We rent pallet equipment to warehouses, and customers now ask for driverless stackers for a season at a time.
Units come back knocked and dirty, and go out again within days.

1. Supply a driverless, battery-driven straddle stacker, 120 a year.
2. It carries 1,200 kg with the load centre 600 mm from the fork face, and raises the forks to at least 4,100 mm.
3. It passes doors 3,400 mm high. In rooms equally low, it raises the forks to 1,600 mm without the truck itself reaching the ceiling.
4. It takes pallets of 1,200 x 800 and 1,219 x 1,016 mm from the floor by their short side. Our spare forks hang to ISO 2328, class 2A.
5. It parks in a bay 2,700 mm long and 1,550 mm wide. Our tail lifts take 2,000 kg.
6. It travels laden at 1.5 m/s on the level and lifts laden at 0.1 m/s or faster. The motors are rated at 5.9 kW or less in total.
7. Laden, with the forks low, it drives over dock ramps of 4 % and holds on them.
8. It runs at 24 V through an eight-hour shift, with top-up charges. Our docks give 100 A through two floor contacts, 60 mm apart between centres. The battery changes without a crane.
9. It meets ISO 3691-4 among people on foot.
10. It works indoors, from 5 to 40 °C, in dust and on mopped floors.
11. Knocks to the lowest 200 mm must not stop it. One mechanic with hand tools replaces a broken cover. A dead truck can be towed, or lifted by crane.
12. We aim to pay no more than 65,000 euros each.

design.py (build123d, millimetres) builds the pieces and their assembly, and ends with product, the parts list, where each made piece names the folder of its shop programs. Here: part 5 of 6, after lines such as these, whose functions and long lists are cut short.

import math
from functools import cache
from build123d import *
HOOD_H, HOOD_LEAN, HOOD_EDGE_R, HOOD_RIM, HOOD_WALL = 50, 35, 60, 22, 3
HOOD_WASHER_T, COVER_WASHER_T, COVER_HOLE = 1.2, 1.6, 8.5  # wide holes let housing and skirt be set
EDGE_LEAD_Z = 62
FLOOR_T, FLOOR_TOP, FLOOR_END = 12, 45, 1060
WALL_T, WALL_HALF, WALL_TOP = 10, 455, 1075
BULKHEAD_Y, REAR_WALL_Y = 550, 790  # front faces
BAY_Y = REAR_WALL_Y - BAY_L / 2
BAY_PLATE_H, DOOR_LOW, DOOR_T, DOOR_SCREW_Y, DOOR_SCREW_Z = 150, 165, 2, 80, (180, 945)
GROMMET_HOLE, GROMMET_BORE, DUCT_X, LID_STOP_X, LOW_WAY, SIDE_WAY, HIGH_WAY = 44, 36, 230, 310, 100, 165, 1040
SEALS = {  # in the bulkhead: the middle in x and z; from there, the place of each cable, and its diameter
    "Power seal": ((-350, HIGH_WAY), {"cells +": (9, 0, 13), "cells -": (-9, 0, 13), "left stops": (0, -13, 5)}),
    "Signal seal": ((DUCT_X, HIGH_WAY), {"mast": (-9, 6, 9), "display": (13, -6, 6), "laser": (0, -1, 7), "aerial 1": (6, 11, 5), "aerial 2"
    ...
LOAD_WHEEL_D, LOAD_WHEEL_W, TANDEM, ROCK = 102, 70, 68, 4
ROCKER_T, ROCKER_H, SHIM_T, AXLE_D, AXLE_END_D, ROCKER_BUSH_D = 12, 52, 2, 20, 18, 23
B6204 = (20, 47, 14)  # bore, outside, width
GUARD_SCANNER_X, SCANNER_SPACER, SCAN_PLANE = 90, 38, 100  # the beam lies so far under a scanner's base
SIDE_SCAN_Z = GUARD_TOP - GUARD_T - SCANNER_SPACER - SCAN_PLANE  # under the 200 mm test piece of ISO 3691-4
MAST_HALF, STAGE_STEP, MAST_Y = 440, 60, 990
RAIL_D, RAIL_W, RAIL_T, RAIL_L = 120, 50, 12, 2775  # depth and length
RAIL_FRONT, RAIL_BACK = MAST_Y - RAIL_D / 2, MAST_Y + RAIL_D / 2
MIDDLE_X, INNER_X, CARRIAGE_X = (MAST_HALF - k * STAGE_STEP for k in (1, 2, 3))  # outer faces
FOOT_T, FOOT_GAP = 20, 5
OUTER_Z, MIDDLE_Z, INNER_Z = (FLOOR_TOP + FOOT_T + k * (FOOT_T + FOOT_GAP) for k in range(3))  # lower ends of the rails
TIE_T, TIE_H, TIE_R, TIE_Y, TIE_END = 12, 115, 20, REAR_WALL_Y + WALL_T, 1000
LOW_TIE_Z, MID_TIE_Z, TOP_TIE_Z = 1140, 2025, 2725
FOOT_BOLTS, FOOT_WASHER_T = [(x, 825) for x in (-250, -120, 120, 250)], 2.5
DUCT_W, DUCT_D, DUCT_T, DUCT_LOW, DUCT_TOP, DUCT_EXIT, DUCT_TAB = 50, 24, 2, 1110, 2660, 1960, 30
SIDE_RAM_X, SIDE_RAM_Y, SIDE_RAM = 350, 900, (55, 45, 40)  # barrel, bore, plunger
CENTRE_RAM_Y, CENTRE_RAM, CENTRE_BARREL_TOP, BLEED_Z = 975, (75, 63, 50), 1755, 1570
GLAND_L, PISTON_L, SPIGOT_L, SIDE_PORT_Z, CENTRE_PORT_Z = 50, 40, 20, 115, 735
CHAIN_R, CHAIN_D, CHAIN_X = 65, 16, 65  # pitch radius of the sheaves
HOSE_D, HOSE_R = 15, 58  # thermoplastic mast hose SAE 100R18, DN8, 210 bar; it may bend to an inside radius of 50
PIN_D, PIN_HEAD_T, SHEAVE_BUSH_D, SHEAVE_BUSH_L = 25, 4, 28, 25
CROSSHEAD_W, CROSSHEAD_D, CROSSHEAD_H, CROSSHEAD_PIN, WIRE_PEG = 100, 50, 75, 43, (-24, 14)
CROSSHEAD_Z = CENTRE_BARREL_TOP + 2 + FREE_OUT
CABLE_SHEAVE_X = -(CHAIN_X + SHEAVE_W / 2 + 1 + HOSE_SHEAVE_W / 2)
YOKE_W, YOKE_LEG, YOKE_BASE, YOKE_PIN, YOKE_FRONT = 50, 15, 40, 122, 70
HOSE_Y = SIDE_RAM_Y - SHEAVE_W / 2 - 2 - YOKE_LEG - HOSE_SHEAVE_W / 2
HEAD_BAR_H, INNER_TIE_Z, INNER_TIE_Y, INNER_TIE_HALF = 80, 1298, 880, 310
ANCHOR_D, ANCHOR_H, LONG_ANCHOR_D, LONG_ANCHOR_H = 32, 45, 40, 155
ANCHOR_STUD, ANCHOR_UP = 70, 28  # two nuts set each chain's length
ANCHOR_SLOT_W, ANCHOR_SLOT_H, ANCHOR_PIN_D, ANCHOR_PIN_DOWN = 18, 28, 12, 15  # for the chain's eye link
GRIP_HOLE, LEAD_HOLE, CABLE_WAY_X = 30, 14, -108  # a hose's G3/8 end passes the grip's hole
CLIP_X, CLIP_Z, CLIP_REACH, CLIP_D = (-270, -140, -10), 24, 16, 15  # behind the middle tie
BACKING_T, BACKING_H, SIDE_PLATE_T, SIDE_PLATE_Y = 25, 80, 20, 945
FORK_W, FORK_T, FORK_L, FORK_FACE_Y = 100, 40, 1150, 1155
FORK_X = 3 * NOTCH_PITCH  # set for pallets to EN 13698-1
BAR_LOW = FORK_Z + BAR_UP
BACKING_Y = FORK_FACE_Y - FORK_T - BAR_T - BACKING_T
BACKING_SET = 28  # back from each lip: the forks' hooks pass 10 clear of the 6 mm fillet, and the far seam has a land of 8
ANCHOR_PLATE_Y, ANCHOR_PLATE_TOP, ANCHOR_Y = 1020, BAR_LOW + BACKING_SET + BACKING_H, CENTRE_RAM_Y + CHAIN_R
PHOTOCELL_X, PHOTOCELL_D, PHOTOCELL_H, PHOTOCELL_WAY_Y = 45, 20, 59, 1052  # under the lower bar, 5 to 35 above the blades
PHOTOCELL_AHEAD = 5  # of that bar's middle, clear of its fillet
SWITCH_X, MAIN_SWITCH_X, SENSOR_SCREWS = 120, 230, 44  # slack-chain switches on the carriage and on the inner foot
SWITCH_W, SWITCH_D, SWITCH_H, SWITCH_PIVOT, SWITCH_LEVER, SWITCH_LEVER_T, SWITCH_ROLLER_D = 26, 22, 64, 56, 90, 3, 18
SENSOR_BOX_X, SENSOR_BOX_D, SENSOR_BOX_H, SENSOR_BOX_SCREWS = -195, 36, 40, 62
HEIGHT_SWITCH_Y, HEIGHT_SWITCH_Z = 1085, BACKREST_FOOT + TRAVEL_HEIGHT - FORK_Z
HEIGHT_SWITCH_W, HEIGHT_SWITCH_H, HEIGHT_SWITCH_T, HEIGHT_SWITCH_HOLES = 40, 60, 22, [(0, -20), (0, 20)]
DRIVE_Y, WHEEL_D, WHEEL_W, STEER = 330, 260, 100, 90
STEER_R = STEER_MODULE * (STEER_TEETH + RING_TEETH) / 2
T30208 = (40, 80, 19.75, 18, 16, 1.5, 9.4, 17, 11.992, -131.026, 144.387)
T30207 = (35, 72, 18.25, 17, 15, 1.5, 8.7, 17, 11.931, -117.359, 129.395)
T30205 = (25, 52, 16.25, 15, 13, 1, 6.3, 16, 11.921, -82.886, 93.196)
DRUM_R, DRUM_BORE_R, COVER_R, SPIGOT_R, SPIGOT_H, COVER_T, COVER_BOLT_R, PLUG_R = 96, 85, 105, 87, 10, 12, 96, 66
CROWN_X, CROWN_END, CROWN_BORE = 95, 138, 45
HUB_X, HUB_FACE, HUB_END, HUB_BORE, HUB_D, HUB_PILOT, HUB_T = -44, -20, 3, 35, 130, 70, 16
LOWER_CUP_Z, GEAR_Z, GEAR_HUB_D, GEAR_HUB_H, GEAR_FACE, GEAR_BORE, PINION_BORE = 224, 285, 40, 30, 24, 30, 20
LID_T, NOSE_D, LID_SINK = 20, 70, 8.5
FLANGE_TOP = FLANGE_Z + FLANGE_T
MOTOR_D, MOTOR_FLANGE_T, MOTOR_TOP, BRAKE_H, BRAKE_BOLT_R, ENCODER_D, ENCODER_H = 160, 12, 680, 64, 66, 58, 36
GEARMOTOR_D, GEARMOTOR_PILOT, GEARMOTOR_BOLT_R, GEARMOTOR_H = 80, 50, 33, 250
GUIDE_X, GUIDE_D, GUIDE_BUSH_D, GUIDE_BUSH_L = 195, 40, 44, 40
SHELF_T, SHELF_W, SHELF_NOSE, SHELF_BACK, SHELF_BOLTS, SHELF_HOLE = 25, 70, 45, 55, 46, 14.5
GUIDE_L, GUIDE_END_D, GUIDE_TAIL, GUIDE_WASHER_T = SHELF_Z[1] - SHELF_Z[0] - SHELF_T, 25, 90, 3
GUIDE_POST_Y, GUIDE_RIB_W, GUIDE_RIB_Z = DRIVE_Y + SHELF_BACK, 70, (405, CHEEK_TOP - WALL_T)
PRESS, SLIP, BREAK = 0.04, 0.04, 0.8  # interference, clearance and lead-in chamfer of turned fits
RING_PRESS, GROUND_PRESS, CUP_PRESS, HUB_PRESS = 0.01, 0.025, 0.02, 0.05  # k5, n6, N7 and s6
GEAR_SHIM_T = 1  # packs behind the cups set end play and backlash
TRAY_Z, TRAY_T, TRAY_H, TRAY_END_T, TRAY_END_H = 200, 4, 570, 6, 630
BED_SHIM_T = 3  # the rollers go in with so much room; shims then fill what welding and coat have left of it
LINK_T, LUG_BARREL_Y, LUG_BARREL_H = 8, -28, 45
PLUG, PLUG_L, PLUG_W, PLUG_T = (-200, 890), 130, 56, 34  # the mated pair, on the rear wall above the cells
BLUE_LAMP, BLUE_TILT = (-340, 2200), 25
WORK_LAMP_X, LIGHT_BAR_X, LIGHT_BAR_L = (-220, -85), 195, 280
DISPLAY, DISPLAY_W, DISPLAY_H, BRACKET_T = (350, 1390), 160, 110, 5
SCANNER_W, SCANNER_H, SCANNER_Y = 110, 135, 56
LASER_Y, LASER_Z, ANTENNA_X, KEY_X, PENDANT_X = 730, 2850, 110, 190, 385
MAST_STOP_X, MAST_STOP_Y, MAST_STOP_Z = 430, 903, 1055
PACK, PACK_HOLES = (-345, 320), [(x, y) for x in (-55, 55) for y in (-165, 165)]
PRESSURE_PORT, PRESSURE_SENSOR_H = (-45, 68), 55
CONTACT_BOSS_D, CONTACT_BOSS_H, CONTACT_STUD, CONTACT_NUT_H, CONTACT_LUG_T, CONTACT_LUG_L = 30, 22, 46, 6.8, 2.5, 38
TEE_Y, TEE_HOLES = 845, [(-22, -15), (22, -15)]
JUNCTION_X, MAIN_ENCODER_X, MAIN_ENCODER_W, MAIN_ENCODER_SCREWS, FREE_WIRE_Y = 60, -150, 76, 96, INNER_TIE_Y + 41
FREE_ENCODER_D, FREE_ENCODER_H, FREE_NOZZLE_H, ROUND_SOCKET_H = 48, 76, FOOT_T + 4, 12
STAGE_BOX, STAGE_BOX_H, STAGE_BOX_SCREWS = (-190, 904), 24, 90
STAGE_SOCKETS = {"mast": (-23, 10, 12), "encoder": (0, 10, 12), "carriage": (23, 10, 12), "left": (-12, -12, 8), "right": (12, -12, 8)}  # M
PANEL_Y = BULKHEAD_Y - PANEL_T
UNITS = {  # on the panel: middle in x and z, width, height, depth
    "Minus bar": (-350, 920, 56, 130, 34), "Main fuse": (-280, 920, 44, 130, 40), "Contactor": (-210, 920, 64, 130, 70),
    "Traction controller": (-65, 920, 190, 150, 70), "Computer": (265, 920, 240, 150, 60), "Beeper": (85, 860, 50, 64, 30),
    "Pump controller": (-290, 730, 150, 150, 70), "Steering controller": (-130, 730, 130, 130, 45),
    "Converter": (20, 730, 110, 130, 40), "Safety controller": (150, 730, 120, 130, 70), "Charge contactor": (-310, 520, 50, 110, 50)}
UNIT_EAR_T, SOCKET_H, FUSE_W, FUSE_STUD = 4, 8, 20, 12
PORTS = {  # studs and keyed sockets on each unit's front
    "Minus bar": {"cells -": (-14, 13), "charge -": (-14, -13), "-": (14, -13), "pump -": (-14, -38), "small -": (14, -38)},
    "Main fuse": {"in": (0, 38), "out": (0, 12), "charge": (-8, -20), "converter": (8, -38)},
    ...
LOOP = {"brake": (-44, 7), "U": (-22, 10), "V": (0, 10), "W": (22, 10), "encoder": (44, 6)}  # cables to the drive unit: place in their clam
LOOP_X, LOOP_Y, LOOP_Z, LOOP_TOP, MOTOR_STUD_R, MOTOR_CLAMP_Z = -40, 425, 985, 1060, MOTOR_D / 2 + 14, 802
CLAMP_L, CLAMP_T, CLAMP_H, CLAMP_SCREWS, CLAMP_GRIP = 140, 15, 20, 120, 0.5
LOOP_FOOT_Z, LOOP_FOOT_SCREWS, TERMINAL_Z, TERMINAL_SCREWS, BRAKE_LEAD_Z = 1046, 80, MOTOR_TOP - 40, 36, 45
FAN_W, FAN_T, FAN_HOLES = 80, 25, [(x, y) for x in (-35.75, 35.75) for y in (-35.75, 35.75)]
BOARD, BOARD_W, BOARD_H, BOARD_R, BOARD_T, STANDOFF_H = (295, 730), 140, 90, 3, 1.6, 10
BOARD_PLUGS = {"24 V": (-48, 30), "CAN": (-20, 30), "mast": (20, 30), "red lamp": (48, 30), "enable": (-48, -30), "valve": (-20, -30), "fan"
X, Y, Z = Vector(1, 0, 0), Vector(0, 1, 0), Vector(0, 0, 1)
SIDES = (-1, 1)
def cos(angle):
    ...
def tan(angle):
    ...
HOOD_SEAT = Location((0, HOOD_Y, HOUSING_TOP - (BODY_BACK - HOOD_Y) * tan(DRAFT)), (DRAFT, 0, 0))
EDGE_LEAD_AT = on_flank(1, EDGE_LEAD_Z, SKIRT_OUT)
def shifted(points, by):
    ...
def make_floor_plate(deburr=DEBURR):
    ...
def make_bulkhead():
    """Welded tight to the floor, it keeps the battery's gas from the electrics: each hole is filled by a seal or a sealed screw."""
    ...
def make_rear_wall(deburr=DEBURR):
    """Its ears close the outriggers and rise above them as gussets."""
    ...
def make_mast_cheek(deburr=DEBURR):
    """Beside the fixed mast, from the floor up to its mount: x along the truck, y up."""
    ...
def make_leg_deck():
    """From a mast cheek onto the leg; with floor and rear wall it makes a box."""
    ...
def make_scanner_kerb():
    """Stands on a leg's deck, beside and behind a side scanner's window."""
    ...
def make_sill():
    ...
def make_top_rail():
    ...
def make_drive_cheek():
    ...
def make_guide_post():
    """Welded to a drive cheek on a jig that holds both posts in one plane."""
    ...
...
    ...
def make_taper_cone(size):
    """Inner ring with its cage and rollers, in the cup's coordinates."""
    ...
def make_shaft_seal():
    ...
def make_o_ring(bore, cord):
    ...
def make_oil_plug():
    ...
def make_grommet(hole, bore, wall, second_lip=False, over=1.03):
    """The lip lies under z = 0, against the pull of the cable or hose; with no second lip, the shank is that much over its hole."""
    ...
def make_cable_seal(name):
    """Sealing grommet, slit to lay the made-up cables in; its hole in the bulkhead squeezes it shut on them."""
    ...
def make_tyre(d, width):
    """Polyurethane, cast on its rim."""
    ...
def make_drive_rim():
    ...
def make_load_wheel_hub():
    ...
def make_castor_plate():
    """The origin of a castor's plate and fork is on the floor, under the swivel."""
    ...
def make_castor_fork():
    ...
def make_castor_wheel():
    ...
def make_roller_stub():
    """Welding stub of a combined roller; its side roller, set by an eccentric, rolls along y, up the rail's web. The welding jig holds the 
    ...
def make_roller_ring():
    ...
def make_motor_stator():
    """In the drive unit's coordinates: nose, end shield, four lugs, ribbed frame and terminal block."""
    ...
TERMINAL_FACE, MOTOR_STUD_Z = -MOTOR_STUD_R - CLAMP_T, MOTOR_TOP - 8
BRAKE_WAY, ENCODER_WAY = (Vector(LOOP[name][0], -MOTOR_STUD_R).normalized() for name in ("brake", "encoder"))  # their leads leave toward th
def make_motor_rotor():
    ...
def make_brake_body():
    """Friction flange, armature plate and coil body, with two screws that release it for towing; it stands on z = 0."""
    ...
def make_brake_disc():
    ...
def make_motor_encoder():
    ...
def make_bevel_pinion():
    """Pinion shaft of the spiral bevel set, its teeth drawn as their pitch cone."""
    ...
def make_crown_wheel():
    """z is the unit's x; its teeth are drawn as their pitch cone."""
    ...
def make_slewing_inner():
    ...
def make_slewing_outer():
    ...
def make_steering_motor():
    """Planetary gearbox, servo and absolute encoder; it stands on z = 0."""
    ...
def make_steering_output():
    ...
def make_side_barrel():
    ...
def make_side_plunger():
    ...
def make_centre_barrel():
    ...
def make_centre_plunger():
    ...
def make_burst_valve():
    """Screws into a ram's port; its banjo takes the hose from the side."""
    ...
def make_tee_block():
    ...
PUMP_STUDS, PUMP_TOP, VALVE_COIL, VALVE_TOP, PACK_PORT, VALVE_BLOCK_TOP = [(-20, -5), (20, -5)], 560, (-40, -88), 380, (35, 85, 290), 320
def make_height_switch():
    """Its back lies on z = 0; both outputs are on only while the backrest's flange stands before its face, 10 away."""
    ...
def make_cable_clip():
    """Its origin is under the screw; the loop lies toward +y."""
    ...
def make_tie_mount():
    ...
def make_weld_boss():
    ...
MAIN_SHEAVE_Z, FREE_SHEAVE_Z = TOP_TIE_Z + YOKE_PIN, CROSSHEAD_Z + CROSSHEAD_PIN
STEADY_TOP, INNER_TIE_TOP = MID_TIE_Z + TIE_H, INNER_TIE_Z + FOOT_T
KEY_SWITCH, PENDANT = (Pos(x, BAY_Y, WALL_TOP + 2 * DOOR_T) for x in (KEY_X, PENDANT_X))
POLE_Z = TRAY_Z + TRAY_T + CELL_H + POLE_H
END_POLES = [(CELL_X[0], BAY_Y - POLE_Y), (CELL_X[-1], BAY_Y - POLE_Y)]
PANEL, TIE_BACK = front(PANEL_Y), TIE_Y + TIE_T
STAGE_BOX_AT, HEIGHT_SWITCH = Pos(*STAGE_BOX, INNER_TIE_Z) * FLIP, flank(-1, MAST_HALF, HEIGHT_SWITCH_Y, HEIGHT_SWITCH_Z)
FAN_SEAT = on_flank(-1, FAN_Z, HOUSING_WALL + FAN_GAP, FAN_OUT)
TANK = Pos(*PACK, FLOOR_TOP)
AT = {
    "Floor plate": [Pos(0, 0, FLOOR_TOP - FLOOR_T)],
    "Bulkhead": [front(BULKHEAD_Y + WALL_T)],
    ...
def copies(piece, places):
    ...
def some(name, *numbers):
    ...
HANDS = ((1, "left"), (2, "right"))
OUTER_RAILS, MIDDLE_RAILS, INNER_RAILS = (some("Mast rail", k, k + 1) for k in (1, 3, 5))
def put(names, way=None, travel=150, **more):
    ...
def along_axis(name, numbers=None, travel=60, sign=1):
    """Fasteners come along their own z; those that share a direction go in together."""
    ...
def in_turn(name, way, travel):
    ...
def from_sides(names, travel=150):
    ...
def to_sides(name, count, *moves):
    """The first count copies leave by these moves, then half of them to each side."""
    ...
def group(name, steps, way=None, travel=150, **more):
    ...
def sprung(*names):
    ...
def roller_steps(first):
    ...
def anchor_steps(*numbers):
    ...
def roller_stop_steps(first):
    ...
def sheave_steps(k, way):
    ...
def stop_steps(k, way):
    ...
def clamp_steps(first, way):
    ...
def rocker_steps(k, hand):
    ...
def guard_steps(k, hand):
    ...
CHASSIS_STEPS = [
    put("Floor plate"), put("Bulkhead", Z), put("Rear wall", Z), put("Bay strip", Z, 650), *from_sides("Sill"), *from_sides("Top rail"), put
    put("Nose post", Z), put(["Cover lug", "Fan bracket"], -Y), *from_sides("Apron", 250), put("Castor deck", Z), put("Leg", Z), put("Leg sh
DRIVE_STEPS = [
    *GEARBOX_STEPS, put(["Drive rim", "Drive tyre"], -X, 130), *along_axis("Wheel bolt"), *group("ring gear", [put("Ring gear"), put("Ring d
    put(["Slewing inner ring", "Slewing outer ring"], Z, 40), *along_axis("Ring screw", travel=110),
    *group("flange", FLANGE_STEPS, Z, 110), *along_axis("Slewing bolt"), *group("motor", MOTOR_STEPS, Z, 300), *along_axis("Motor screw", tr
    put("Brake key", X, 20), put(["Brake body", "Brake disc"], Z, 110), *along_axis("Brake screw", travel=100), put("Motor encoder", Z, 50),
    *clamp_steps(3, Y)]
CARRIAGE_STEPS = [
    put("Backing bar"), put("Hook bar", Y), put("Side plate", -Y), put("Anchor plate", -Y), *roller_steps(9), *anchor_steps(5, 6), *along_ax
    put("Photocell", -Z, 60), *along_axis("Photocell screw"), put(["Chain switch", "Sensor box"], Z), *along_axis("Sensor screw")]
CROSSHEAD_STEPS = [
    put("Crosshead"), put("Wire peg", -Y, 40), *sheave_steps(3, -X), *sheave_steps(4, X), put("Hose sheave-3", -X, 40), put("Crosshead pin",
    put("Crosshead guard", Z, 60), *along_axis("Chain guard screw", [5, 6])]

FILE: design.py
INNER_STEPS = [
    put("Inner foot"), put(INNER_RAILS, Z), put("Foot web", -Y), put("Inner tie", -Y, 200), put("Inner head", -Y), *roller_steps(5),
    put(["Hose grip-2", "Cable grip-2", "Cable grip-3"], -Z, 20), *group("carriage", CARRIAGE_STEPS, Z, RAIL_L), *roller_stop_steps(5),
    put(["Centre ram barrel", "Centre ram plunger"], Z, RAIL_L + 50), *along_axis("Ram bolt", [3]), *along_axis("Burst valve", [3]), *anchor_steps(3, 4, 7, 8),
    *along_axis("Anchor nut", [3, 4], 24), *along_axis("Anchor bolt"), put("Main chain switch", -Y, 80), put(["Free lift encoder", "Stage box"], -Z, 40), *along_axis("Lift encoder screw"), *along_axis("Stage screw"),
    *group("crosshead", CROSSHEAD_STEPS, path=[[0, 0, 30], [0, -250, 0]]), *along_axis("Spigot set screw", [3])]
STAGE_STEPS = [
    put("Middle foot"), put(MIDDLE_RAILS, Z), put("Sheave yoke", -Y), put("Middle head", -Y), *roller_steps(1), *group("inner stage", INNER_STEPS, Z, RAIL_L + 50), *roller_stop_steps(3),
    *sheave_steps(1, Z), *sheave_steps(2, Z), put(some("Hose sheave", 1, 2), Z, 160), put("Sheave pin", -Y, 120), *along_axis("Pin set screw", [1, 2]),
    put("Chain guard", Z, 120), *along_axis("Chain guard screw", [1, 2, 3, 4])]
MAST_STEPS = [
    put("Mast foot"), put(OUTER_RAILS, Z), put(["Mount tie", "Low tie", "Mid tie", "Top tie"], -Y, 260), put("Ram steady", Z, 60), put("Cable duct", Y, 300), *from_sides("Button tab"), put("Height tab", -X), *along_axis("Weld boss"),
    *stop_steps(3, -X), *stop_steps(4, X), put("Tie mount", Y, 60), *along_axis("Duct screw"), *along_axis("Blanking bolt"), put("Cable clip", Y, 60), *along_axis("Clip screw"),
    *along_axis("Lamp grommet", travel=20, sign=-1), put(["Hose grip-1", "Cable grip-1"], -Z, 20),
    *anchor_steps(1, 2), *to_sides("Anchor nut", 2, -200 * Z), *[put([f"Side ram barrel-{k}", f"Side ram plunger-{k}"], Y, 220) for k in (1, 2)], *along_axis("Ram bolt", [1, 2]), *along_axis("Burst valve", [1, 2]),
    put("Ram keeper", Z, 650), *along_axis("Keeper screw"), put("Tee block", Z, 80), *along_axis("Tee screw"), put(["Junction box", "Main lift encoder"], Y, 300), *along_axis("Box screw"),
    *group("stages", STAGE_STEPS, Z, RAIL_L + 50), *roller_stop_steps(1), *[put(f"Spigot set screw-{k}", path=[[-80 * side, 0, 0], [0, 0, 250]]) for k, side in zip((1, 2), SIDES)]]
PANEL_STEPS = [
    put("Control panel"), put([*UNITS, "Standoff"], -Y), *along_axis("Unit screw", travel=90), *along_axis("Steering fuse"), put("IO board", -Y), *along_axis("Board screw")]
BATTERY_STEPS = [put("Tray floor"), put("Tray side", Z), *from_sides("Tray end"), *in_turn("Cell", Z, TRAY_END_H), put(["Cell link", "Cable lug"], Z, 100), *along_axis("Pole bolt")]
LASER_STEPS = [put("Laser bracket"), put(["Navigation laser", "Aerial"], Z), *along_axis("Laser screw"), *along_axis("Aerial nut")]
HOUSING_STEPS = [
    put("Housing"), *along_axis("Hood nut"), *group("hood top", [put("Hood top"), *along_axis("Red lamp"), *along_axis("Lamp nut")], Z), *along_axis("Hood washer"), *along_axis("Hood screw")]
# Screws get medium thread locker, which also seals the ring and motor screws that open into the gear case, and those in the bulkhead.
ORDER = [
    *CHASSIS_STEPS, sprung("Grommet"), put([*SEALS], Y, 30), *along_axis("Fan"), *along_axis("Fan screw"),
    *[put([f"Castor plate-{k}", f"Castor fork-{k}", f"Castor wheel-{k}"], -Z) for k in (1, 2)], *along_axis("Castor bolt", travel=130), *rocker_steps(1, "left"), *rocker_steps(2, "right"),
    *group("charging plate", [put("Charging block"), put("Charging contact", -Z, 40), *along_axis("Contact nut")], -Z), *along_axis("Charging screw"),
    put("Charging lug", Z, 40), *along_axis("Lug nut"), put("Terminal cap", Z, 40),
    *[put([f"Bed roller axle-{k}", f"Bed roller-{k}"], path=[[0, -BED_SHIM_T / 2, 0], [0, 0, 60], [2 * WALL_HALF, 0, 0]]) for k in (1, 2, 3)], put("Bed shim", Z, 60), *along_axis("Bed bolt"),
    *group("drive unit", DRIVE_STEPS, path=[[0, -60, 0], [0, 0, WALL_TOP]]), *along_axis("Shelf washer"), *along_axis("Shelf bolt", travel=140),
    *group("mast", MAST_STEPS, path=[[0, 0, 15], [0, 60, 0], [0, 0, WALL_TOP]]), *to_sides("Foot washer", 4, 1000 * Z), *to_sides("Foot bolt", 4, 1000 * Z),
    *along_axis("Mount bolt"), *to_sides("Mount nut", 4, 24 * Y, 130 * Z), put(["Battery socket", "Battery plug"], path=[[0, -20, 0], [0, 0, 250]]), *along_axis("Plug screw"),
    *group("control panel", PANEL_STEPS, path=[[0, -10, 0], [0, 0, 650]]), *along_axis("Panel screw"), put("Loop bracket", Z, 120), *along_axis("Loop bracket screw"), *clamp_steps(1, -Y),
    *group("power pack", [put("Power pack"), *along_axis("Pressure sensor")], -Y, 520), *along_axis("Pack screw"),
    *group("front scanner", [put("Scanner shelf"), put("Safety scanner-1", -Z), *along_axis("Scanner screw")], path=[[0, 0, 60], [0, -160, 0]]), *along_axis("Shelf screw"),
    *guard_steps(1, "left"), *guard_steps(2, "right"), *along_axis("Guard screw"),
    *group("laser", LASER_STEPS, -Y), *group("display", [put("Display bracket"), put(["Display", "Screen"], -Y), *along_axis("Display screw")], -Y), *along_axis("Bracket screw"),
    put(["Blue lamp", "Blue lens"], -Y), *[put([f"Work lamp-{k}", f"Work lens-{k}"], -Y) for k in (1, 2)], put("Light bar", -Y), *along_axis("Lamp screw"),
    put("Battery stop-1", path=[[0, 0, 70], [-250, 0, 0]]), *along_axis("Stop screw", [1, 2]), *group("battery", BATTERY_STEPS, X, 900), put("Battery stop-2", path=[[0, 0, 70], [250, 0, 0]]), *along_axis("Stop screw", [3, 4]),
    *[put([f"Fork-{k}", f"Tip sensor-{k}"], side * X, 300) for k, side in zip((1, 2), SIDES)], put("Lock pin", Z, 80), put("Backrest", Y, 120), put("Backrest shim", Y, 60), *along_axis("Backrest bolt"),
    put("Height switch", Y, 80), *along_axis("Height switch screw"),

    put("Skirt", -Y, 600), put("Safety edge", -Y, 600), *along_axis("Skirt bolt"), *along_axis("Skirt washer"), *along_axis("Skirt screw"), put("Slot bezel", -Y), *along_axis("Bezel screw"),
    put("Lid seal", Z, 40), *group("housing", HOUSING_STEPS, path=[[0, 0, 10], [0, -600, 0]]), *along_axis("Housing washer"), *along_axis("Housing screw"),
    *from_sides("Battery door"), *along_axis("Door screw"),
    *group("battery lid", [put("Battery lid"), *stop_steps(1, Z), *stop_steps(2, Z), put(["Key switch", "Key lock"], Z, 40), put("Key nut", -Z, 30), put("Key contacts", -Z, 20),
                           put("Pendant socket", Z, 40), put("Socket nut", -Z, 30)], Z, 55), *along_axis("Battery lid screw"), put("Battery hatch", Z, 40),
]

# ---------------------------------------------------------------- chains, hoses and cables; under the covers
#
# Rails
#   24 V, 345 Ah from twelve cells, on 50 mm2 through the battery plug to the fuses and the minus bar; the frame carries no current.
#   24 V drives (250 A fuse), behind the main contactor: 35 mm2 to the traction and pump controllers, which together draw 250 A at most,
#   and, behind a 40 A fuse on the contactor's own stud, 6 mm2 to the steering controller.
#   24 V keyed (15 A fuse), from the converter's input through the key: the logic of the three motor controllers, 1 A each. It also
#   precharges their capacitors, so the main contactor closes on no current, and they stay on the bus while it is open.
#   Charging, 100 A on 25 mm2 (125 A fuse): the floor contacts are dead until the pump controller closes the charge contactor at the dock,
#   which it can do with the main contactor open.
#   24 V 10 A from the converter, which the key switches on: computer 2 A, safety controller with scanners, contactor and brake 4 A, IO board 3 A.
#   3.3 V 0.2 A from the regulator on the IO board: its processor and CAN transceiver.
# Drives
#   Traction motor, 130 A, 275 A peak: traction controller, three fine-stranded phases of 25 mm2 in a free arch over the
#   steering axis, from a clamp on the bulkhead to one on the motor, so that steering and suspension move no lug.
#   Its encoder: input of that controller. Its brake, 1.7 A: two outputs of the safety controller, one in each lead. A cable each in the same loop.
#   Steering servo, 21 A, 50 A peak, and its absolute encoder: steering controller, a motor cable and an encoder cable.
#   Pump motor, 170 A, 250 A peak: pump controller, two leads of 35 mm2. Lowering valve, 1.2 A: output of the IO board.
# Sensors and lamps
#   Main lift encoder, lamps on the mast: IO board (CAN and outputs), by the mast cable and the junction box.
#   Stage box: from the junction box over the left sheave. Free lift encoder and the main chains' switches: stage box, a lead each.
#   Sensor box: from the stage box over the crosshead's sheave, fork tip sensors, the free-lift chains' switches: a lead each.
#   The two slack-chain switches of each side lie in series, on an input of the IO board. Height switch: both channels of the safety controller, by a cable of its own.
#   Pressure sensor: input of the pump controller. Navigation laser, aerials, display: computer, a cable each.
#   Red lamp, fan, beeper: outputs of the IO board. Computer, traction, pump and steering controllers and IO board share one CAN bus.
# Oil
#   Pump, check valve, distributor, a hose-burst valve at each ram; back through the lowering valve. Laden, the free lift needs 89 bar
#   and the main lift 129; with friction and speeding up, 149. Lifting is cut at 110 % of the rated load, as the pressure shows it, and
#   lowering as soon as any of the four chains goes slack. The passages inside pack, hoses and rams aren't drawn
# Stop circuit
#   Three scanners, the safety edge and four buttons feed both channels of the safety controller; a pendant's enabling switch does too.
#   It reads speed and steering angle from the encoders' signals, which the two controllers pass on, and chooses the scanners' fields by them.
#   It allows 1.5 m/s only while the height switch sees the backrest; with the forks above 400, or the switch or its lead dead, 0.3 m/s.
#   Nose first, the fields are muted only to dock, at 0.15 m/s: the truck then stops in 30 mm, and the safety edge gives 40 and more.
#   Starts are ramps of the motor, and a scanner's stop a watched one (SS1): 1.0 m/s2 with the forks low and 0.4 with them raised; the brake closes at rest.
#   A button, the edge, a missed ramp or a dead supply drops the brake at once: 2.2 kN, 0.74 m/s2 laden. At full height that is 6.9 kN m
#   against the 8.9 that hold the castors down, and nose first 7.4 kN on each castor, which is rated for 7.8.
#   The drives are cut in two ways, each enough alone. First: safe torque off of the traction controller, and the enables of pump and steering.
#   Second: the main contactor, whose mirror contact must show it open before a restart. Brake and lowering valve lose their feed as well.
# Air
#   The bulkhead is shut. The battery bay breathes through its doors and hatch; the electrics draw air through the drive unit's well,
#   and the fan, which also runs while the truck charges, blows it out through the housing's left flank.

RED, BLACK, ORANGE, GREY, VIOLET, YELLOW = (f"{colour} plastic" for colour in ("red", "black", "orange", "grey", "#6a3d9a", "yellow"))
SLACK = ""
to = dict  # the next corner of a run, by the coordinates that change


def cable(d, finish, *way):
    """A run through these corners, which are rounded. A body's name holds the corners after it; those after SLACK hang free."""
    body, corners, through = "chassis", [], []
    for item in way:
        if isinstance(item, str):
            body = item
        else:
            corners.append((body, Vector(*[item.get(axis, old) for axis, old in zip("xyz", corners[-1][1])]) if isinstance(item, dict) else Vector(item)))
    ways = [(b - a).normalized() for (_, a), (_, b) in zip(corners, corners[1:])]
    for (body, at), before, after in zip(corners, [ways[0], *ways], [*ways, ways[-1]]):
        r = CHAIN_R if body in ("middle stage", "crosshead") else HOSE_R if d == HOSE_D else 3.5 * d  # these two hold a run only on their sheaves
        half = math.degrees(math.acos(min(before.dot(after), 1))) / 2
        arc = [(at - before * r * tan(half), before), (at + (after - before).normalized() * r * (1 / cos(half) - 1), (before + after).normalized()),
               (at + after * r * tan(half), after)] if half > 0.1 else [(at, after)]
        for point, heading in arc[::1 if half > 20 else 2] if body else ():
            if not through or (point - Vector(through[-1][1])).length > 1:
                through.append([body, [round(v, 2) for v in point], [round(v, 4) for v in heading]])
    return {"d": d, "finish": finish, "through": through}


def socket(unit, port, y):
    """From a port on the panel straight out to the plane at y."""
    if unit == "IO board":
        (x, z), depth = shifted([BOARD_PLUGS[port]], BOARD)[0], STANDOFF_H + BOARD_T
    else:
        (x, z), depth = shifted([PORTS[unit][port]], UNITS[unit])[0], UNITS[unit][4] + SOCKET_H
    return [(x, PANEL_Y - depth, z), (x, y, z)]


def sealed(name):
    """The next corner of a run, in line with its hole in one of the bulkhead's seals."""
    return next(to(x=x + ways[name][0], z=z + ways[name][1]) for (x, z), ways in SEALS.values() if name in ways)


def jumper(d, finish, start, end, y):
    return cable(d, finish, *socket(*start, y), *socket(*end, y)[::-1])


def over_main_sheave(side, y):
    """Up the fixed mast's side of a sheave, and down to the inner stage."""
    return ["middle stage", (side * (SIDE_RAM_X + CHAIN_R), y, MAIN_SHEAVE_Z + CHAIN_R), to(x=side * (SIDE_RAM_X - CHAIN_R)), "inner stage"]


def over_free_sheave(x):
    return ["crosshead", (x, CENTRE_RAM_Y - CHAIN_R, FREE_SHEAVE_Z + CHAIN_R), to(y=ANCHOR_Y), "carriage"]


def drive_loop(finish, port, down, unit="Traction controller", start=()):
    """From the panel up through the fixed clamp, over the steering axis in a free arch, and down through the clamp on the motor."""
    x, d = LOOP[port]
    return cable(d, finish, *socket(unit, port, LOOP_Y), *start, to(z=LOOP_Z), to(z=LOOP_TOP), SLACK, to(x=x, y=DRIVE_Y - MOTOR_STUD_R),
                 "drive unit", to(z=MOTOR_CLAMP_Z + CLAMP_H / 2), *down)


def into_motor(way, r, z):
    """Down to that height, and in toward the steering axis as far as r."""
    return [to(z=z), Vector(0, DRIVE_Y, z) + way * r]


def plug_end(end, up):
    return PLUG[0] + end * PLUG_L / 2, REAR_WALL_Y - PLUG_T / 2, PLUG[1] + up


def battery_lead(finish, pole, unit, port, y, up):
    """From the panel through the bulkhead, across the bay and down to the battery's socket."""
    x, plug_y, z = plug_end(-1, up)
    return cable(13, finish, *socket(unit, port, y), sealed(pole), to(y=plug_y), to(z=z), to(x=x))


def charging_lead(finish, k, *start):
    """Down beside the pack, through the bulkhead, and round to the lug on a floor contact."""
    lug = AT["Charging lug"][k].position + (0, CONTACT_LUG_L, CONTACT_LUG_T)
    return cable(9, finish, *start, to(z=LOW_WAY + 130), to(x=-380, z=LOW_WAY + 80), sealed(("charge +", "charge -")[k]), to(y=BULKHEAD_Y + 70),
                 to(y=lug.Y + 37 + 20 * k, z=lug.Z), to(x=lug.X), lug)


def scanner_lead(side, port, y, *inside):
    face = WALL_HALF + GUARD_SCANNER_X - SCANNER_W / 2
    return cable(6, YELLOW, *socket("Safety controller", port, y), *inside, (side * 400, REAR_WALL_Y - 30, SIDE_WAY), to(y=TEE_Y), to(x=side * (face - 22)), to(y=MAST_Y),
                 to(z=SIDE_SCAN_Z + 65), to(x=side * face))


def mast_stop_lead(side):
    """From a button on the lid, through the rear wall, to its fellow on the mast."""
    return cable(5, YELLOW, (side * LID_STOP_X, BAY_Y + 10, LID_STOP_Z), to(z=LID_STOP_Z - 40), to(y=BAY_Y + 50), to(y=REAR_WALL_Y - 25, z=HIGH_WAY), to(y=TIE_BACK + 12),
                 to(x=side * (MAST_STOP_X - 35)), to(y=MAST_STOP_Y - 10))


def sensor_lead(x, z, *way):
    """On the carriage, from a sensor to a socket in the back of the sensor box."""
    return cable(4, BLACK, "carriage", *way, to(x=SENSOR_BOX_X + x, z=ANCHOR_PLATE_TOP + z), to(y=ANCHOR_Y + SENSOR_BOX_D / 2))


def from_junction(x, y, z):
    """Down from a socket under the junction box."""
    return [(JUNCTION_X + x, TIE_BACK + y, MID_TIE_Z + JUNCTION_FOOT[0][1] - 30), to(z=z)]


def lamp_lead(way, start, end):
    x, z = LEAD_WAYS[way]
    return cable(4, BLACK, *start, to(x=x, y=TIE_BACK + 17), to(z=MID_TIE_Z + z), *end)


def from_stage_box(name, down):
    """From a socket under the stage box to so far under the inner tie."""
    mouth = (STAGE_BOX_AT * Pos(*STAGE_SOCKETS[name][:2], STAGE_BOX_H + ROUND_SOCKET_H)).position
    return [mouth, (mouth.X, mouth.Y, INNER_TIE_Z - down)]


def up_the_duct(name):
    """Through the bulkhead and the rear wall, then up the duct."""
    return [sealed(name), to(y=TIE_BACK + 12)]


EYE_Z, LONG_EYE_Z = (h - ANCHOR_PIN_DOWN + ANCHOR_PIN_D / 2 for h in (ANCHOR_UP + ANCHOR_H, LONG_ANCHOR_H))
BANJO_Y, LID_STOP_Z = SIDE_RAM_Y - SIDE_RAM[0] / 2 - 17.5, WALL_TOP + 2 * DOOR_T - 47
STEER_TOP, CLIP_Y, CLIP_MIDDLE = FLANGE_TOP + GEARMOTOR_H + SOCKET_H, CLIP_D / 2, MID_TIE_Z + CLIP_Z - CLIP_REACH
FAN_LEAD = (FAN_SEAT * Pos(-FAN_W / 2, 0, -BRACKET_T - FAN_T / 2)).position
CABLES = [
    # Leaf chains LH1034, 49 kN against 7.7, each with an eye link at both ends; drawn round
    *[cable(CHAIN_D, "blackened steel", (side * (SIDE_RAM_X + CHAIN_R), SIDE_RAM_Y, STEADY_TOP + EYE_Z), *over_main_sheave(side, SIDE_RAM_Y),
            to(z=INNER_Z + EYE_Z)) for side in SIDES],
    *[cable(CHAIN_D, "blackened steel", "inner stage", (side * CHAIN_X, CENTRE_RAM_Y - CHAIN_R, INNER_TIE_TOP + LONG_EYE_Z), *over_free_sheave(side * CHAIN_X),
            to(z=ANCHOR_PLATE_TOP + EYE_Z)) for side in SIDES],
    # Hoses: pack to distributor, and from there to the three rams
    cable(HOSE_D, "black rubber", (TANK * Pos(*PACK_PORT)).position, to(y=BULKHEAD_Y - 53), to(z=LOW_WAY), to(y=BULKHEAD_Y + 65), to(x=0), to(y=TEE_Y - 25)),
    *[cable(HOSE_D, "black rubber", (side * 32, BANJO_Y, SIDE_PORT_Z), to(x=side * (SIDE_RAM_X - 14))) for side in SIDES],
    cable(HOSE_D, "black rubber", (0, HOSE_Y, OUTER_Z + 65), to(z=OUTER_Z + 140), to(x=SIDE_RAM_X + CHAIN_R), *over_main_sheave(1, HOSE_Y), to(z=CENTRE_PORT_Z),
          to(x=CENTRE_RAM[0] / 2 + 17.5), to(y=CENTRE_RAM_Y - 14)),
    # Battery and charging
    cable(13, RED, "battery plug", plug_end(1, 14), to(x=PLUG[0] + 200), to(y=END_POLES[0][1] + LUG_BARREL_Y), SLACK, to(x=END_POLES[0][0]), "chassis", to(z=POLE_Z + LUG_BARREL_H)),
    cable(13, BLACK, "battery plug", plug_end(1, -14), to(x=PLUG[0] + 200), SLACK, to(x=END_POLES[1][0]), to(y=END_POLES[1][1] + LUG_BARREL_Y), "chassis", to(z=POLE_Z + LUG_BARREL_H)),
    battery_lead(RED, "cells +", "Main fuse", "in", 445, 14),
    battery_lead(BLACK, "cells -", "Minus bar", "cells -", 450, -14),
    jumper(9, RED, ("Main fuse", "charge"), ("Charge contactor", "in"), 450),
    jumper(4, GREY, ("Pump controller", "charge"), ("Charge contactor", "coil"), 445),
    charging_lead(RED, 0, *socket("Charge contactor", "out", 440), (-410, 440, 430), to(y=490, z=350)),
    charging_lead(BLACK, 1, *socket("Minus bar", "charge -", 425), to(x=-395, z=640), to(y=512, z=560)),
    # Power on the panel
    jumper(13, RED, ("Main fuse", "out"), ("Contactor", "in"), 415),
    jumper(11, RED, ("Contactor", "drive"), ("Traction controller", "+"), 420),
    jumper(11, RED, ("Contactor", "pump"), ("Pump controller", "+"), 420),
    cable(6, RED, AT["Steering fuse"][0].position - FUSE_W * Y, to(y=405), *socket("Steering controller", "+", 405)[::-1]),
    jumper(11, BLACK, ("Minus bar", "-"), ("Traction controller", "-"), 420),
    jumper(11, BLACK, ("Minus bar", "pump -"), ("Pump controller", "-"), 420),
    jumper(6, BLACK, ("Minus bar", "small -"), ("Steering controller", "-"), 465),
    jumper(4, RED, ("Main fuse", "converter"), ("Converter", "in +"), 475),
    jumper(4, BLACK, ("Steering controller", "loop -"), ("Converter", "in -"), 470),
    jumper(6, GREY, ("Converter", "computer"), ("Computer", "24 V"), 450),
    jumper(6, GREY, ("Converter", "safety"), ("Safety controller", "24 V"), 435),
    jumper(6, GREY, ("Converter", "board"), ("IO board", "24 V"), 455),
    *[jumper(4, RED, ("Converter", "keyed +"), (f"{drive} controller", "key"), y) for drive, y in (("Traction", 447), ("Pump", 442), ("Steering", 466))],
    # CAN bus and stop circuit
    jumper(6, VIOLET, ("Computer", "CAN"), ("Traction controller", "CAN in"), 440),
    jumper(6, VIOLET, ("Traction controller", "CAN out"), ("Pump controller", "CAN in"), 425),
    jumper(6, VIOLET, ("Pump controller", "CAN out"), ("Steering controller", "CAN in"), 435),
    jumper(6, VIOLET, ("Steering controller", "CAN out"), ("IO board", "CAN"), 440),
    jumper(5, YELLOW, ("Safety controller", "contactor"), ("Contactor", "coil"), 440),
    jumper(4, YELLOW, ("Safety controller", "mirror contact"), ("Contactor", "mirror contact"), 447),
    jumper(5, YELLOW, ("Safety controller", "torque off"), ("Traction controller", "torque off"), 444),
    jumper(5, YELLOW, ("Safety controller", "speed"), ("Traction controller", "speed"), 440),
    jumper(4, YELLOW, ("Safety controller", "pump"), ("Pump controller", "enable"), 441),
    jumper(5, YELLOW, ("Safety controller", "steering"), ("Steering controller", "safety"), 444),
    jumper(5, YELLOW, ("Safety controller", "computer"), ("Computer", "safety"), 435),
    jumper(5, YELLOW, ("Safety controller", "board"), ("IO board", "enable"), 440),
    cable(6, YELLOW, *socket("Safety controller", "front", 425), to(z=640), to(x=300), to(z=170), to(y=SCANNER_Y + 38), to(x=SCANNER_W / 2)),
    scanner_lead(-1, "left", 435, to(z=615), to(y=520), to(x=-362), to(z=LOW_WAY + 70), sealed("left"), to(y=BULKHEAD_Y + 50), to(y=BULKHEAD_Y + 90, z=LOW_WAY + 40)),
    cable(5, YELLOW, *socket("Safety controller", "height", 440), to(z=605), to(y=528), to(x=-372), to(z=LOW_WAY + 90), sealed("height"), to(y=BULKHEAD_Y + 50),
          (-410, REAR_WALL_Y - 40, SIDE_WAY), to(y=TIE_BACK + 13), to(x=6 - MAST_HALF, z=400), to(z=790), to(y=RAIL_FRONT - 45), to(x=-MAST_HALF - 3, y=RAIL_FRONT - 10),
          to(y=HEIGHT_SWITCH_Y), to(z=750), to(x=HEIGHT_SWITCH_T / 2 - MAST_HALF, z=700), to(z=HEIGHT_SWITCH_Z + HEIGHT_SWITCH_H / 2 + ROUND_SOCKET_H)),
    scanner_lead(1, "right", 435, to(z=640), to(x=330), sealed("right"), to(y=BULKHEAD_Y + 60)),
    cable(4, YELLOW, *socket("Safety controller", "edge", 446), to(z=625), to(x=400), to(z=EDGE_LEAD_Z), to(y=EDGE_LEAD_AT.position.Y), EDGE_LEAD_AT.position),
    cable(5, YELLOW, *socket("Safety controller", "right stops", 440), to(z=1000), sealed("right stops"), to(y=BULKHEAD_Y + 40), to(z=LID_STOP_Z - 50), (LID_STOP_X, BAY_Y - 10, LID_STOP_Z - 50), to(z=LID_STOP_Z)),
    cable(5, YELLOW, *socket("Safety controller", "left stops", 425), to(z=sealed("left stops")["z"]), to(y=520), sealed("left stops"), to(y=BULKHEAD_Y + 40), to(z=LID_STOP_Z - 50),
          (-LID_STOP_X, BAY_Y - 10, LID_STOP_Z - 50), to(z=LID_STOP_Z)),
    *[mast_stop_lead(side) for side in SIDES],
    cable(5, YELLOW, *socket("Safety controller", "pendant", 430), to(x=DUCT_X + 6, z=960), sealed("pendant"), to(y=BULKHEAD_Y + 55), to(z=LID_STOP_Z - 60),
          (PENDANT_X, BAY_Y, LID_STOP_Z - 60), (PENDANT * Pos(0, 0, -25)).position),
    cable(4, BLACK, *socket("Converter", "key", 445), to(x=DUCT_X - 30, z=980), sealed("key"), to(y=BULKHEAD_Y + 70), to(z=LID_STOP_Z - 36),
          (KEY_X, BAY_Y - 15, LID_STOP_Z - 36), to(z=LID_STOP_Z)),
    # Motors, brake, encoders and valve
    *[drive_loop(ORANGE, phase, [to(z=MOTOR_STUD_Z)]) for phase in "UVW"],
    drive_loop(GREY, "brake", into_motor(BRAKE_WAY, 74, MOTOR_TOP + BRAKE_LEAD_Z), "Safety controller", [to(x=LOOP_X + LOOP["brake"][0], z=800)]),
    drive_loop(GREY, "encoder", into_motor(ENCODER_WAY, ENCODER_D / 2 + SOCKET_H, MOTOR_TOP + BRAKE_H + ENCODER_H / 2)),
    *[cable(d, colour, *socket("Steering controller", port, 460), (SHELF_W / 2 - GUIDE_X + 6, GUIDE_POST_Y + 35, z), to(y=DRIVE_Y), SLACK, to(y=DRIVE_Y - SHELF_NOSE), to(y=DRIVE_Y - STEER_R, z=z + 40),
            "drive flange", to(x=x), to(z=STEER_TOP)) for d, colour, port, x, z in ((9, ORANGE, "motor", -15, 715), (6, GREY, "encoder", 15, 727))],
    *[cable(11, colour, (TANK * Pos(*stud, PUMP_TOP)).position, to(z=socket("Pump controller", port, 0)[0][2]), *socket("Pump controller", port, 405)[::-1])
      for colour, port, stud in zip((RED, BLACK), ("M+", "M-"), PUMP_STUDS)],
    cable(6, GREY, *socket("IO board", "valve", 500), to(z=615), to(x=220, y=534), to(x=-430), to(y=PACK[1] + VALVE_COIL[1]), to(x=PACK[0] + VALVE_COIL[0]), to(z=FLOOR_TOP + VALVE_TOP)),
    cable(4, GREY, AT["Pressure sensor"][0].position + PRESSURE_SENSOR_H * Z, to(z=socket("Pump controller", "pressure", 0)[0][2]), *socket("Pump controller", "pressure", 430)[::-1]),
    # Fan, beeper and red lamp
    cable(4, BLACK, *socket("IO board", "fan", 490), to(x=BOARD[0], z=BOARD[1] + 10), to(z=825), to(x=FAN_LEAD.X), to(z=FAN_LEAD.Z)),
    jumper(4, BLACK, ("IO board", "beeper"), ("Beeper", "in"), 460),
    cable(5, BLACK, *socket("IO board", "red lamp", 475), to(z=1030), (HOOD_SEAT * Pos(150, 0, 15)).position, (HOOD_SEAT * Pos(0, 0, 15)).position, (HOOD_SEAT * Pos(0, 0, HOOD_H - 14)).position),
    # Up the mast
    cable(9, GREY, *socket("IO board", "mast", 410), to(z=900), *up_the_duct("mast"), to(z=DUCT_EXIT), to(x=JUNCTION_X + 45), from_junction(45, 12, 0)[0]),
    cable(6, GREY, *socket("Computer", "display", 440), *up_the_duct("display"), to(x=DISPLAY[0], z=LOW_TIE_Z), to(z=DISPLAY[1]), to(y=TIE_Y - BRACKET_T)),
    *[cable(d, BLACK, *socket("Computer", port, y), *up_the_duct(port), to(z=DUCT_TOP + up), to(x=end), to(y=LASER_Y), to(z=LASER_Z - 14 * bool(end)))
      for d, port, y, up, end in ((7, "laser", 435, 20, 0), (5, "aerial 1", 445, 33, -ANTENNA_X), (5, "aerial 2", 450, 45, ANTENNA_X))],
    lamp_lead(0, [*from_junction(-10, CLIP_Y, CLIP_MIDDLE + 4.2), to(x=CLIP_X[0] - 20)], [to(y=TIE_Y - 23), to(z=BLUE_LAMP[1] - 41)]),
    lamp_lead(1, from_junction(25, 24, 2000), [to(y=TIE_Y - 14), (LIGHT_BAR_X - 11, TIE_Y - 13, MID_TIE_Z)]),
    *[lamp_lead(2 + k, from_junction(-20 - 10 * k, 17, 1990 + 15 * k), [to(y=TIE_Y - 14), to(x=x + 25.5, z=MID_TIE_Z + 15.5)]) for k, x in enumerate(WORK_LAMP_X)],
    cable(5, GREY, *from_junction(-45, 27, 2030), to(x=MAIN_ENCODER_X), to(z=MID_TIE_Z + MAIN_ENCODER_FOOT[0][1] - MAIN_ENCODER_W / 2)),
    cable(8, BLACK, *from_junction(5, CLIP_Y, CLIP_MIDDLE - 2), to(x=-SIDE_RAM_X - CHAIN_R), to(y=HOSE_Y, z=MID_TIE_Z + 50), *over_main_sheave(-1, HOSE_Y), to(z=INNER_TIE_Z - 120),
          *from_stage_box("mast", 120)[::-1]),
    cable(5, BLACK, "inner stage", *from_stage_box("encoder", 155), to(x=0, y=INNER_TIE_Y + FREE_ENCODER_D / 2), to(z=INNER_TIE_Z - FREE_ENCODER_H - ROUND_SOCKET_H)),
    *[cable(4, BLACK, "inner stage", *from_stage_box(hand, 140), to(x=side * (INNER_X - RAIL_W + 6), y=RAIL_FRONT - 3), to(z=INNER_Z + 320),
            (side * (MAIN_SWITCH_X - 40), SIDE_RAM_Y, INNER_Z + 200), to(z=INNER_Z + SWITCH_H / 2), to(x=side * (MAIN_SWITCH_X - SWITCH_W / 2))) for side, (_, hand) in zip(SIDES, HANDS)],
    cable(8, BLACK, "inner stage", *from_stage_box("carriage", 120), to(x=CABLE_WAY_X, y=CENTRE_RAM_Y - CHAIN_R), to(z=INNER_TIE_TOP + LONG_ANCHOR_H),
          *over_free_sheave(CABLE_SHEAVE_X), to(z=ANCHOR_PLATE_TOP + 200), to(x=SENSOR_BOX_X, z=ANCHOR_PLATE_TOP + 110), to(z=ANCHOR_PLATE_TOP + SENSOR_BOX_H)),
    *[sensor_lead(14, z, (side * SWITCH_X, ANCHOR_Y + SWITCH_D / 2, ANCHOR_PLATE_TOP + z), to(y=BACKING_Y + 4)) for side, z in zip(SIDES, (28, 12))],
    *[sensor_lead(0, z, (side * PHOTOCELL_X, BACKING_Y + (BACKING_T - PHOTOCELL_D) / 2 - PHOTOCELL_AHEAD, BAR_LOW + BACKING_SET - PHOTOCELL_H / 2), to(y=PHOTOCELL_WAY_Y), to(x=3 * side),
                  to(z=ANCHOR_PLATE_TOP + z), to(y=BACKING_Y + 15)) for side, z in zip(SIDES, (28, 18))],
    *[sensor_lead(-14, z, (side * FORK_X, FORK_FACE_Y - FORK_T, ANCHOR_PLATE_TOP + up), to(y=y), *[to(x=SENSOR_BOX_X - 14)] * (side > 0))
      for side, up, y, z in ((-1, 100, BACKING_Y + 6, 28), (1, 60, BACKING_Y + 21, 12))],
    # Draw wires of the height encoders: 1982 of 2300 are out at full main lift, 1346 of 1500 at full free lift
    cable(1, "steel", (MAIN_ENCODER_X, SIDE_RAM_Y - YOKE_FRONT - TIE_T / 2, MID_TIE_Z + MAIN_ENCODER_FOOT[0][1] + MAIN_ENCODER_W / 2), "middle stage", to(z=TOP_TIE_Z)),
    cable(1, "steel", "inner stage", (WIRE_PEG[0], FREE_WIRE_Y, INNER_TIE_Z + FREE_NOZZLE_H), "crosshead", to(z=CROSSHEAD_Z + WIRE_PEG[1] - 3)),
]


if __name__ == "__main__":
    assembly = Compound(children=[
        *copies(make_floor_plate(), AT["Floor plate"]),  # Floor plate
        *copies(make_bulkhead(), AT["Bulkhead"]),  # Bulkhead
        *copies(make_rear_wall(), AT["Rear wall"]),  # Rear wall
        *copies(make_sill(), AT["Sill"]),  # Sill
        *copies(make_top_rail(), AT["Top rail"]),  # Top rail
        *copies(make_drive_cheek(), AT["Drive cheek"]),  # Drive cheek
        *copies(make_guide_post(), AT["Guide post"]),  # Guide post
        *copies(make_guide_rib(), AT["Guide rib"]),  # Guide rib
        *copies(make_bay_strip(), AT["Bay strip"]),  # Bay strip
        *copies(make_nose_post(), AT["Nose post"]),  # Nose post
        *copies(make_cover_lug(), AT["Cover lug"]),  # Cover lug
        *copies(make_apron(), AT["Apron"]),  # Apron
        *copies(make_castor_deck(), AT["Castor deck"]),  # Castor deck
        *copies(make_leg(), AT["Leg"]),  # Leg
        *copies(make_leg_shoe(), AT["Leg shoe"]),  # Leg shoe
        *copies(make_mast_cheek(), AT["Mast cheek"]),  # Mast cheek
        *copies(make_leg_deck(), AT["Leg deck"]),  # Leg deck
        *copies(make_scanner_kerb(), AT["Scanner kerb"]),  # Scanner kerb
        *copies(make_fan_bracket(), AT["Fan bracket"]),  # Fan bracket
        *copies(make_grommet(GROMMET_HOLE, GROMMET_BORE, WALL_T, second_lip=True), AT["Grommet"]),  # Grommet
        *copies(make_cable_seal("Power seal"), AT["Power seal"]),  # Power seal
        *copies(make_cable_seal("Signal seal"), AT["Signal seal"]),  # Signal seal
        *copies(make_cable_seal("Hose seal"), AT["Hose seal"]),  # Hose seal
        *copies(make_cable_seal("Charging seal"), AT["Charging seal"]),  # Charging seal
        *copies(make_cable_seal("Scanner seal"), AT["Scanner seal"]),  # Scanner seal
        *copies(make_castor_plate(), AT["Castor plate"]),  # Castor plate
        *copies(make_castor_fork(), AT["Castor fork"]),  # Castor fork
        *copies(make_castor_wheel(), AT["Castor wheel"]),  # Castor wheel
        *copies(make_cap_screw(10, 16), AT["Castor bolt"]),  # Castor bolt
        *copies(make_rocker(), AT["Rocker"]),  # Rocker
        *copies(make_ring(AXLE_D, ROCKER_BUSH_D + PRESS, ROCKER_T), AT["Rocker bush"]),  # Rocker bush
        *copies(make_rocker_pin(), AT["Rocker pin"]),  # Rocker pin
        *copies(make_circlip(20), AT["Rocker circlip"]),  # Rocker circlip
        *copies(make_wheel_axle(), AT["Wheel axle"]),  # Wheel axle
        *copies(make_load_wheel_hub(), AT["Load wheel hub"]),  # Load wheel hub
        *copies(make_tyre(LOAD_WHEEL_D, LOAD_WHEEL_W), AT["Load wheel tyre"]),  # Load wheel tyre
        *copies(make_ring(B6204[0], 28.6, B6204[2]), AT["Wheel bearing inner"]),  # Wheel bearing inner
        *copies(make_ring(28.8, B6204[1], B6204[2]), AT["Wheel bearing outer"]),  # Wheel bearing outer
        *copies(make_ring(20.2, 28, SHIM_T), AT["Wheel shim"]),  # Wheel shim
        *copies(make_gear_case(), AT["Gear case"]),  # Gear case
        *copies(make_shaft_seal(), AT["Shaft seal"]),  # Shaft seal
        *copies(make_taper_cup(T30208), AT["Axle cup"]),  # Axle cup
        *copies(make_taper_cone(T30208), AT["Axle cone"]),  # Axle cone
        *copies(make_ring(63, 79.8, GEAR_SHIM_T), AT["Axle shim"]),  # Axle shim
        *copies(make_wheel_shaft(), AT["Wheel shaft"]),  # Wheel shaft
        *copies(make_crown_wheel(), AT["Crown wheel"]),  # Crown wheel
        *copies(make_key(CROWN_BORE, WHEEL_KEY_L), AT["Crown key"]),  # Crown key
        *copies(make_case_cover(), AT["Case cover"]),  # Case cover

        *copies(make_o_ring(2 * SPIGOT_R - 5, 3), AT["Cover O-ring"]),  # Cover O-ring
        *copies(make_cap_screw(8, 25), AT["Cover screw"]),  # Cover screw
        *copies(make_oil_plug(), AT["Oil plug"]),  # Oil plug
        *copies(make_oil_plug(), AT["Breather"]),  # Breather
        *copies(make_ring(56, 71.8, GEAR_SHIM_T), AT["Lower shim"]),  # Lower shim
        *copies(make_ring(42, 51.8, GEAR_SHIM_T), AT["Upper shim"]),  # Upper shim
        *copies(make_taper_cup(T30207), AT["Lower cup"]),  # Lower cup
        *copies(make_taper_cone(T30207), AT["Lower cone"]),  # Lower cone
        *copies(make_taper_cup(T30205), AT["Upper cup"]),  # Upper cup
        *copies(make_taper_cone(T30205), AT["Upper cone"]),  # Upper cone
        *copies(make_bevel_pinion(), AT["Bevel pinion"]),  # Bevel pinion
        *copies(make_gear_wheel(), AT["Gear wheel"]),  # Gear wheel
        *copies(make_key(GEAR_BORE, 25), AT["Gear key"]),  # Gear key
        *copies(make_case_lid(), AT["Case lid"]),  # Case lid
        *copies(make_ring(0, 8 + RING_PRESS, 28), AT["Lid dowel"]),  # Lid dowel
        *copies(make_cap_screw(8, 25), AT["Lid screw"]),  # Lid screw
        *copies(make_key(HUB_BORE, WHEEL_KEY_L), AT["Hub key"]),  # Hub key
        *copies(make_wheel_hub(), AT["Wheel hub"]),  # Wheel hub
        *copies(make_ring(21, 60, 4), AT["Hub washer"]),  # Hub washer
        *copies(make_lock_nut(), AT["Hub nut"]),  # Hub nut
        *copies(make_drive_rim(), AT["Drive rim"]),  # Drive rim
        *copies(make_tyre(WHEEL_D, WHEEL_W), AT["Drive tyre"]),  # Drive tyre
        *copies(make_bolt(12, 30), AT["Wheel bolt"]),  # Wheel bolt
        *copies(make_ring_gear(), AT["Ring gear"]),  # Ring gear
        *copies(make_ring(0, 8 + RING_PRESS, 28), AT["Ring dowel"]),  # Ring dowel
        *copies(make_cap_screw(10, 100), AT["Ring screw"]),  # Ring screw
        *copies(make_slewing_inner(), AT["Slewing inner ring"]),  # Slewing inner ring
        *copies(make_slewing_outer(), AT["Slewing outer ring"]),  # Slewing outer ring
        *copies(make_drive_flange(), AT["Drive flange"]),  # Drive flange
        *copies(make_cap_screw(10, 40), AT["Slewing bolt"]),  # Slewing bolt
        *copies(make_stop_peg(), AT["Stop peg"]),  # Stop peg
        *copies(make_bolt(12, 40), AT["Peg bolt"]),  # Peg bolt
        *copies(make_steering_motor(), AT["Steering motor"]),  # Steering motor
        *copies(make_steering_output(), AT["Steering output"]),  # Steering output
        *copies(make_cap_screw(6, 30), AT["Steering motor screw"]),  # Steering motor screw
        *copies(make_steering_pinion(), AT["Steering pinion"]),  # Steering pinion
        *copies(make_key(PINION_BORE, 20), AT["Pinion key"]),  # Pinion key
        *copies(make_circlip(20), AT["Pinion circlip"]),  # Pinion circlip
        *copies(make_motor_stator(), AT["Motor stator"]),  # Motor stator
        *copies(make_motor_rotor(), AT["Motor rotor"]),  # Motor rotor
        *copies(make_o_ring(NOSE_D - 4, 2.5), AT["Motor O-ring"]),  # Motor O-ring
        *copies(make_motor_pinion(), AT["Motor pinion"]),  # Motor pinion
        *copies(make_cap_screw(10, 110), AT["Motor screw"]),  # Motor screw
        *copies(make_brake_body(), AT["Brake body"]),  # Brake body
        *copies(make_brake_disc(), AT["Brake disc"]),  # Brake disc
        *copies(make_key(25, 20), AT["Brake key"]),  # Brake key
        *copies(make_cap_screw(6, 75), AT["Brake screw"]),  # Brake screw
        *copies(make_motor_encoder(), AT["Motor encoder"]),  # Motor encoder
        *copies(make_cap_screw(4, 12), AT["Encoder screw"]),  # Encoder screw
        *copies(make_loop_post(), AT["Loop post"]),  # Loop post
        *copies(make_cap_screw(6, 16), AT["Loop post screw"]),  # Loop post screw
        *copies(make_loop_bracket(), AT["Loop bracket"]),  # Loop bracket
        *copies(make_cap_screw(8, 16), AT["Loop bracket screw"]),  # Loop bracket screw
        *copies(make_cable_clamp(), AT["Cable clamp"]),  # Cable clamp
        *copies(make_ring(6.4, 18, COVER_WASHER_T), AT["Clamp washer"]),  # Clamp washer
        *copies(make_cap_screw(6, 40), AT["Clamp screw"]),  # Clamp screw
        *copies(make_guide_sleeve(), AT["Guide sleeve"]),  # Guide sleeve
        *copies(make_ring(GUIDE_D + 0.06, GUIDE_BUSH_D + PRESS, GUIDE_BUSH_L), AT["Guide bush"]),  # Guide bush
        *copies(make_drive_spring(), AT["Drive spring"]),  # Drive spring
        *copies(make_guide(), AT["Guide"]),  # Guide
        *copies(make_guide_shelf(), AT["Guide shelf"]),  # Guide shelf
        *copies(make_circlip(GUIDE_END_D), AT["Guide circlip"]),  # Guide circlip
        *copies(make_ring(21, 37, GUIDE_WASHER_T), AT["Guide washer"]),  # Guide washer
        *copies(make_lock_nut(), AT["Guide nut"]),  # Guide nut
        *copies(make_ring(13, 24, FOOT_WASHER_T), AT["Shelf washer"]),  # Shelf washer
        *copies(make_cap_screw(12, 120), AT["Shelf bolt"]),  # Shelf bolt
        *copies(make_mast_foot(), AT["Mast foot"]),  # Mast foot
        *copies(make_mast_rail(), AT["Mast rail"]),  # Mast rail
        *copies(make_roller_stop(), AT["Roller stop"]),  # Roller stop
        *copies(make_bolt(12, 35), AT["Roller stop bolt"]),  # Roller stop bolt
        *copies(make_button_tab(), AT["Button tab"]),  # Button tab
        *copies(make_height_tab(), AT["Height tab"]),  # Height tab
        *copies(make_height_switch(), AT["Height switch"]),  # Height switch
        *copies(make_button_screw(5, 12), AT["Height switch screw"]),  # Height switch screw
        *copies(make_weld_boss(), AT["Weld boss"]),  # Weld boss
        *copies(make_mount_tie(), AT["Mount tie"]),  # Mount tie
        *copies(make_low_tie(), AT["Low tie"]),  # Low tie
        *copies(make_mid_tie(), AT["Mid tie"]),  # Mid tie
        *copies(make_top_tie(), AT["Top tie"]),  # Top tie
        *copies(make_ram_steady(), AT["Ram steady"]),  # Ram steady
        *copies(make_cable_duct(), AT["Cable duct"]),  # Cable duct
        *copies(make_button_screw(5, 8), AT["Duct screw"]),  # Duct screw
        *copies(make_tie_mount(), AT["Tie mount"]),  # Tie mount
        *copies(make_bolt(10, 12), AT["Blanking bolt"]),  # Blanking bolt
        *copies(make_cable_clip(), AT["Cable clip"]),  # Cable clip
        *copies(make_cap_screw(6, 12), AT["Clip screw"]),  # Clip screw
        *copies(make_ram_keeper(), AT["Ram keeper"]),  # Ram keeper
        *copies(make_bolt(8, 25), AT["Keeper screw"]),  # Keeper screw
        *copies(make_grommet(LEAD_HOLE, 8, TIE_T), AT["Lamp grommet"]),  # Lamp grommet
        *copies(make_grommet(GRIP_HOLE, HOSE_D, FOOT_T), AT["Hose grip"]),  # Hose grip
        *copies(make_grommet(GRIP_HOLE, 8, FOOT_T), AT["Cable grip"]),  # Cable grip
        *copies(make_ring(13, 24, FOOT_WASHER_T), AT["Foot washer"]),  # Foot washer
        *copies(make_bolt(12, 35), AT["Foot bolt"]),  # Foot bolt
        *copies(make_bolt(16, 40), AT["Mount bolt"]),  # Mount bolt
        *copies(make_nut(16, 14.8), AT["Mount nut"]),  # Mount nut
        *copies(make_side_barrel(), AT["Side ram barrel"]),  # Side ram barrel
        *copies(make_side_plunger(), AT["Side ram plunger"]),  # Side ram plunger
        *copies(make_bolt(16, 40), AT["Ram bolt"]),  # Ram bolt
        *copies(make_burst_valve(), AT["Burst valve"]),  # Burst valve
        *copies(make_tee_block(), AT["Tee block"]),  # Tee block
        *copies(make_cap_screw(6, 25), AT["Tee screw"]),  # Tee screw
        *copies(make_middle_foot(), AT["Middle foot"]),  # Middle foot
        *copies(make_sheave_yoke(), AT["Sheave yoke"]),  # Sheave yoke
        *copies(make_middle_head(), AT["Middle head"]),  # Middle head
        *copies(make_roller_stub(), AT["Roller stub"]),  # Roller stub
        *copies(make_roller_ring(), AT["Roller ring"]),  # Roller ring
        *copies(make_chain_sheave(), AT["Chain sheave"]),  # Chain sheave
        *copies(make_ring(PIN_D, SHEAVE_BUSH_D + PRESS, SHEAVE_BUSH_L), AT["Sheave bush"]),  # Sheave bush
        *copies(make_hose_sheave(), AT["Hose sheave"]),  # Hose sheave
        *copies(make_sheave_pin(), AT["Sheave pin"]),  # Sheave pin
        *copies(make_set_screw(12), AT["Pin set screw"]),  # Pin set screw
        *copies(make_set_screw(12), AT["Spigot set screw"]),  # Spigot set screw
        *copies(make_chain_guard(), AT["Chain guard"]),  # Chain guard
        *copies(make_crosshead_guard(), AT["Crosshead guard"]),  # Crosshead guard
        *copies(make_cap_screw(6, 16), AT["Chain guard screw"]),  # Chain guard screw
        *copies(make_inner_foot(), AT["Inner foot"]),  # Inner foot
        *copies(make_foot_web(), AT["Foot web"]),  # Foot web
        *copies(make_inner_tie(), AT["Inner tie"]),  # Inner tie
        *copies(make_inner_head(), AT["Inner head"]),  # Inner head
        *copies(make_centre_barrel(), AT["Centre ram barrel"]),  # Centre ram barrel
        *copies(make_centre_plunger(), AT["Centre ram plunger"]),  # Centre ram plunger
        *copies(make_crosshead(), AT["Crosshead"]),  # Crosshead
        *copies(make_crosshead_pin(), AT["Crosshead pin"]),  # Crosshead pin
        *copies(make_circlip(25), AT["Crosshead circlip"]),  # Crosshead circlip
        *copies(make_ring(0, 6 + RING_PRESS, 50), AT["Wire peg"]),  # Wire peg
        *copies(make_chain_anchor(), AT["Chain anchor"]),  # Chain anchor
        *copies(make_long_anchor(), AT["Long anchor"]),  # Long anchor
        *copies(make_nut(16, 14.8), AT["Anchor nut"]),  # Anchor nut
        *copies(make_nut(16, 8), AT["Jam nut"]),  # Jam nut
        *copies(make_bolt(16, 45), AT["Anchor bolt"]),  # Anchor bolt
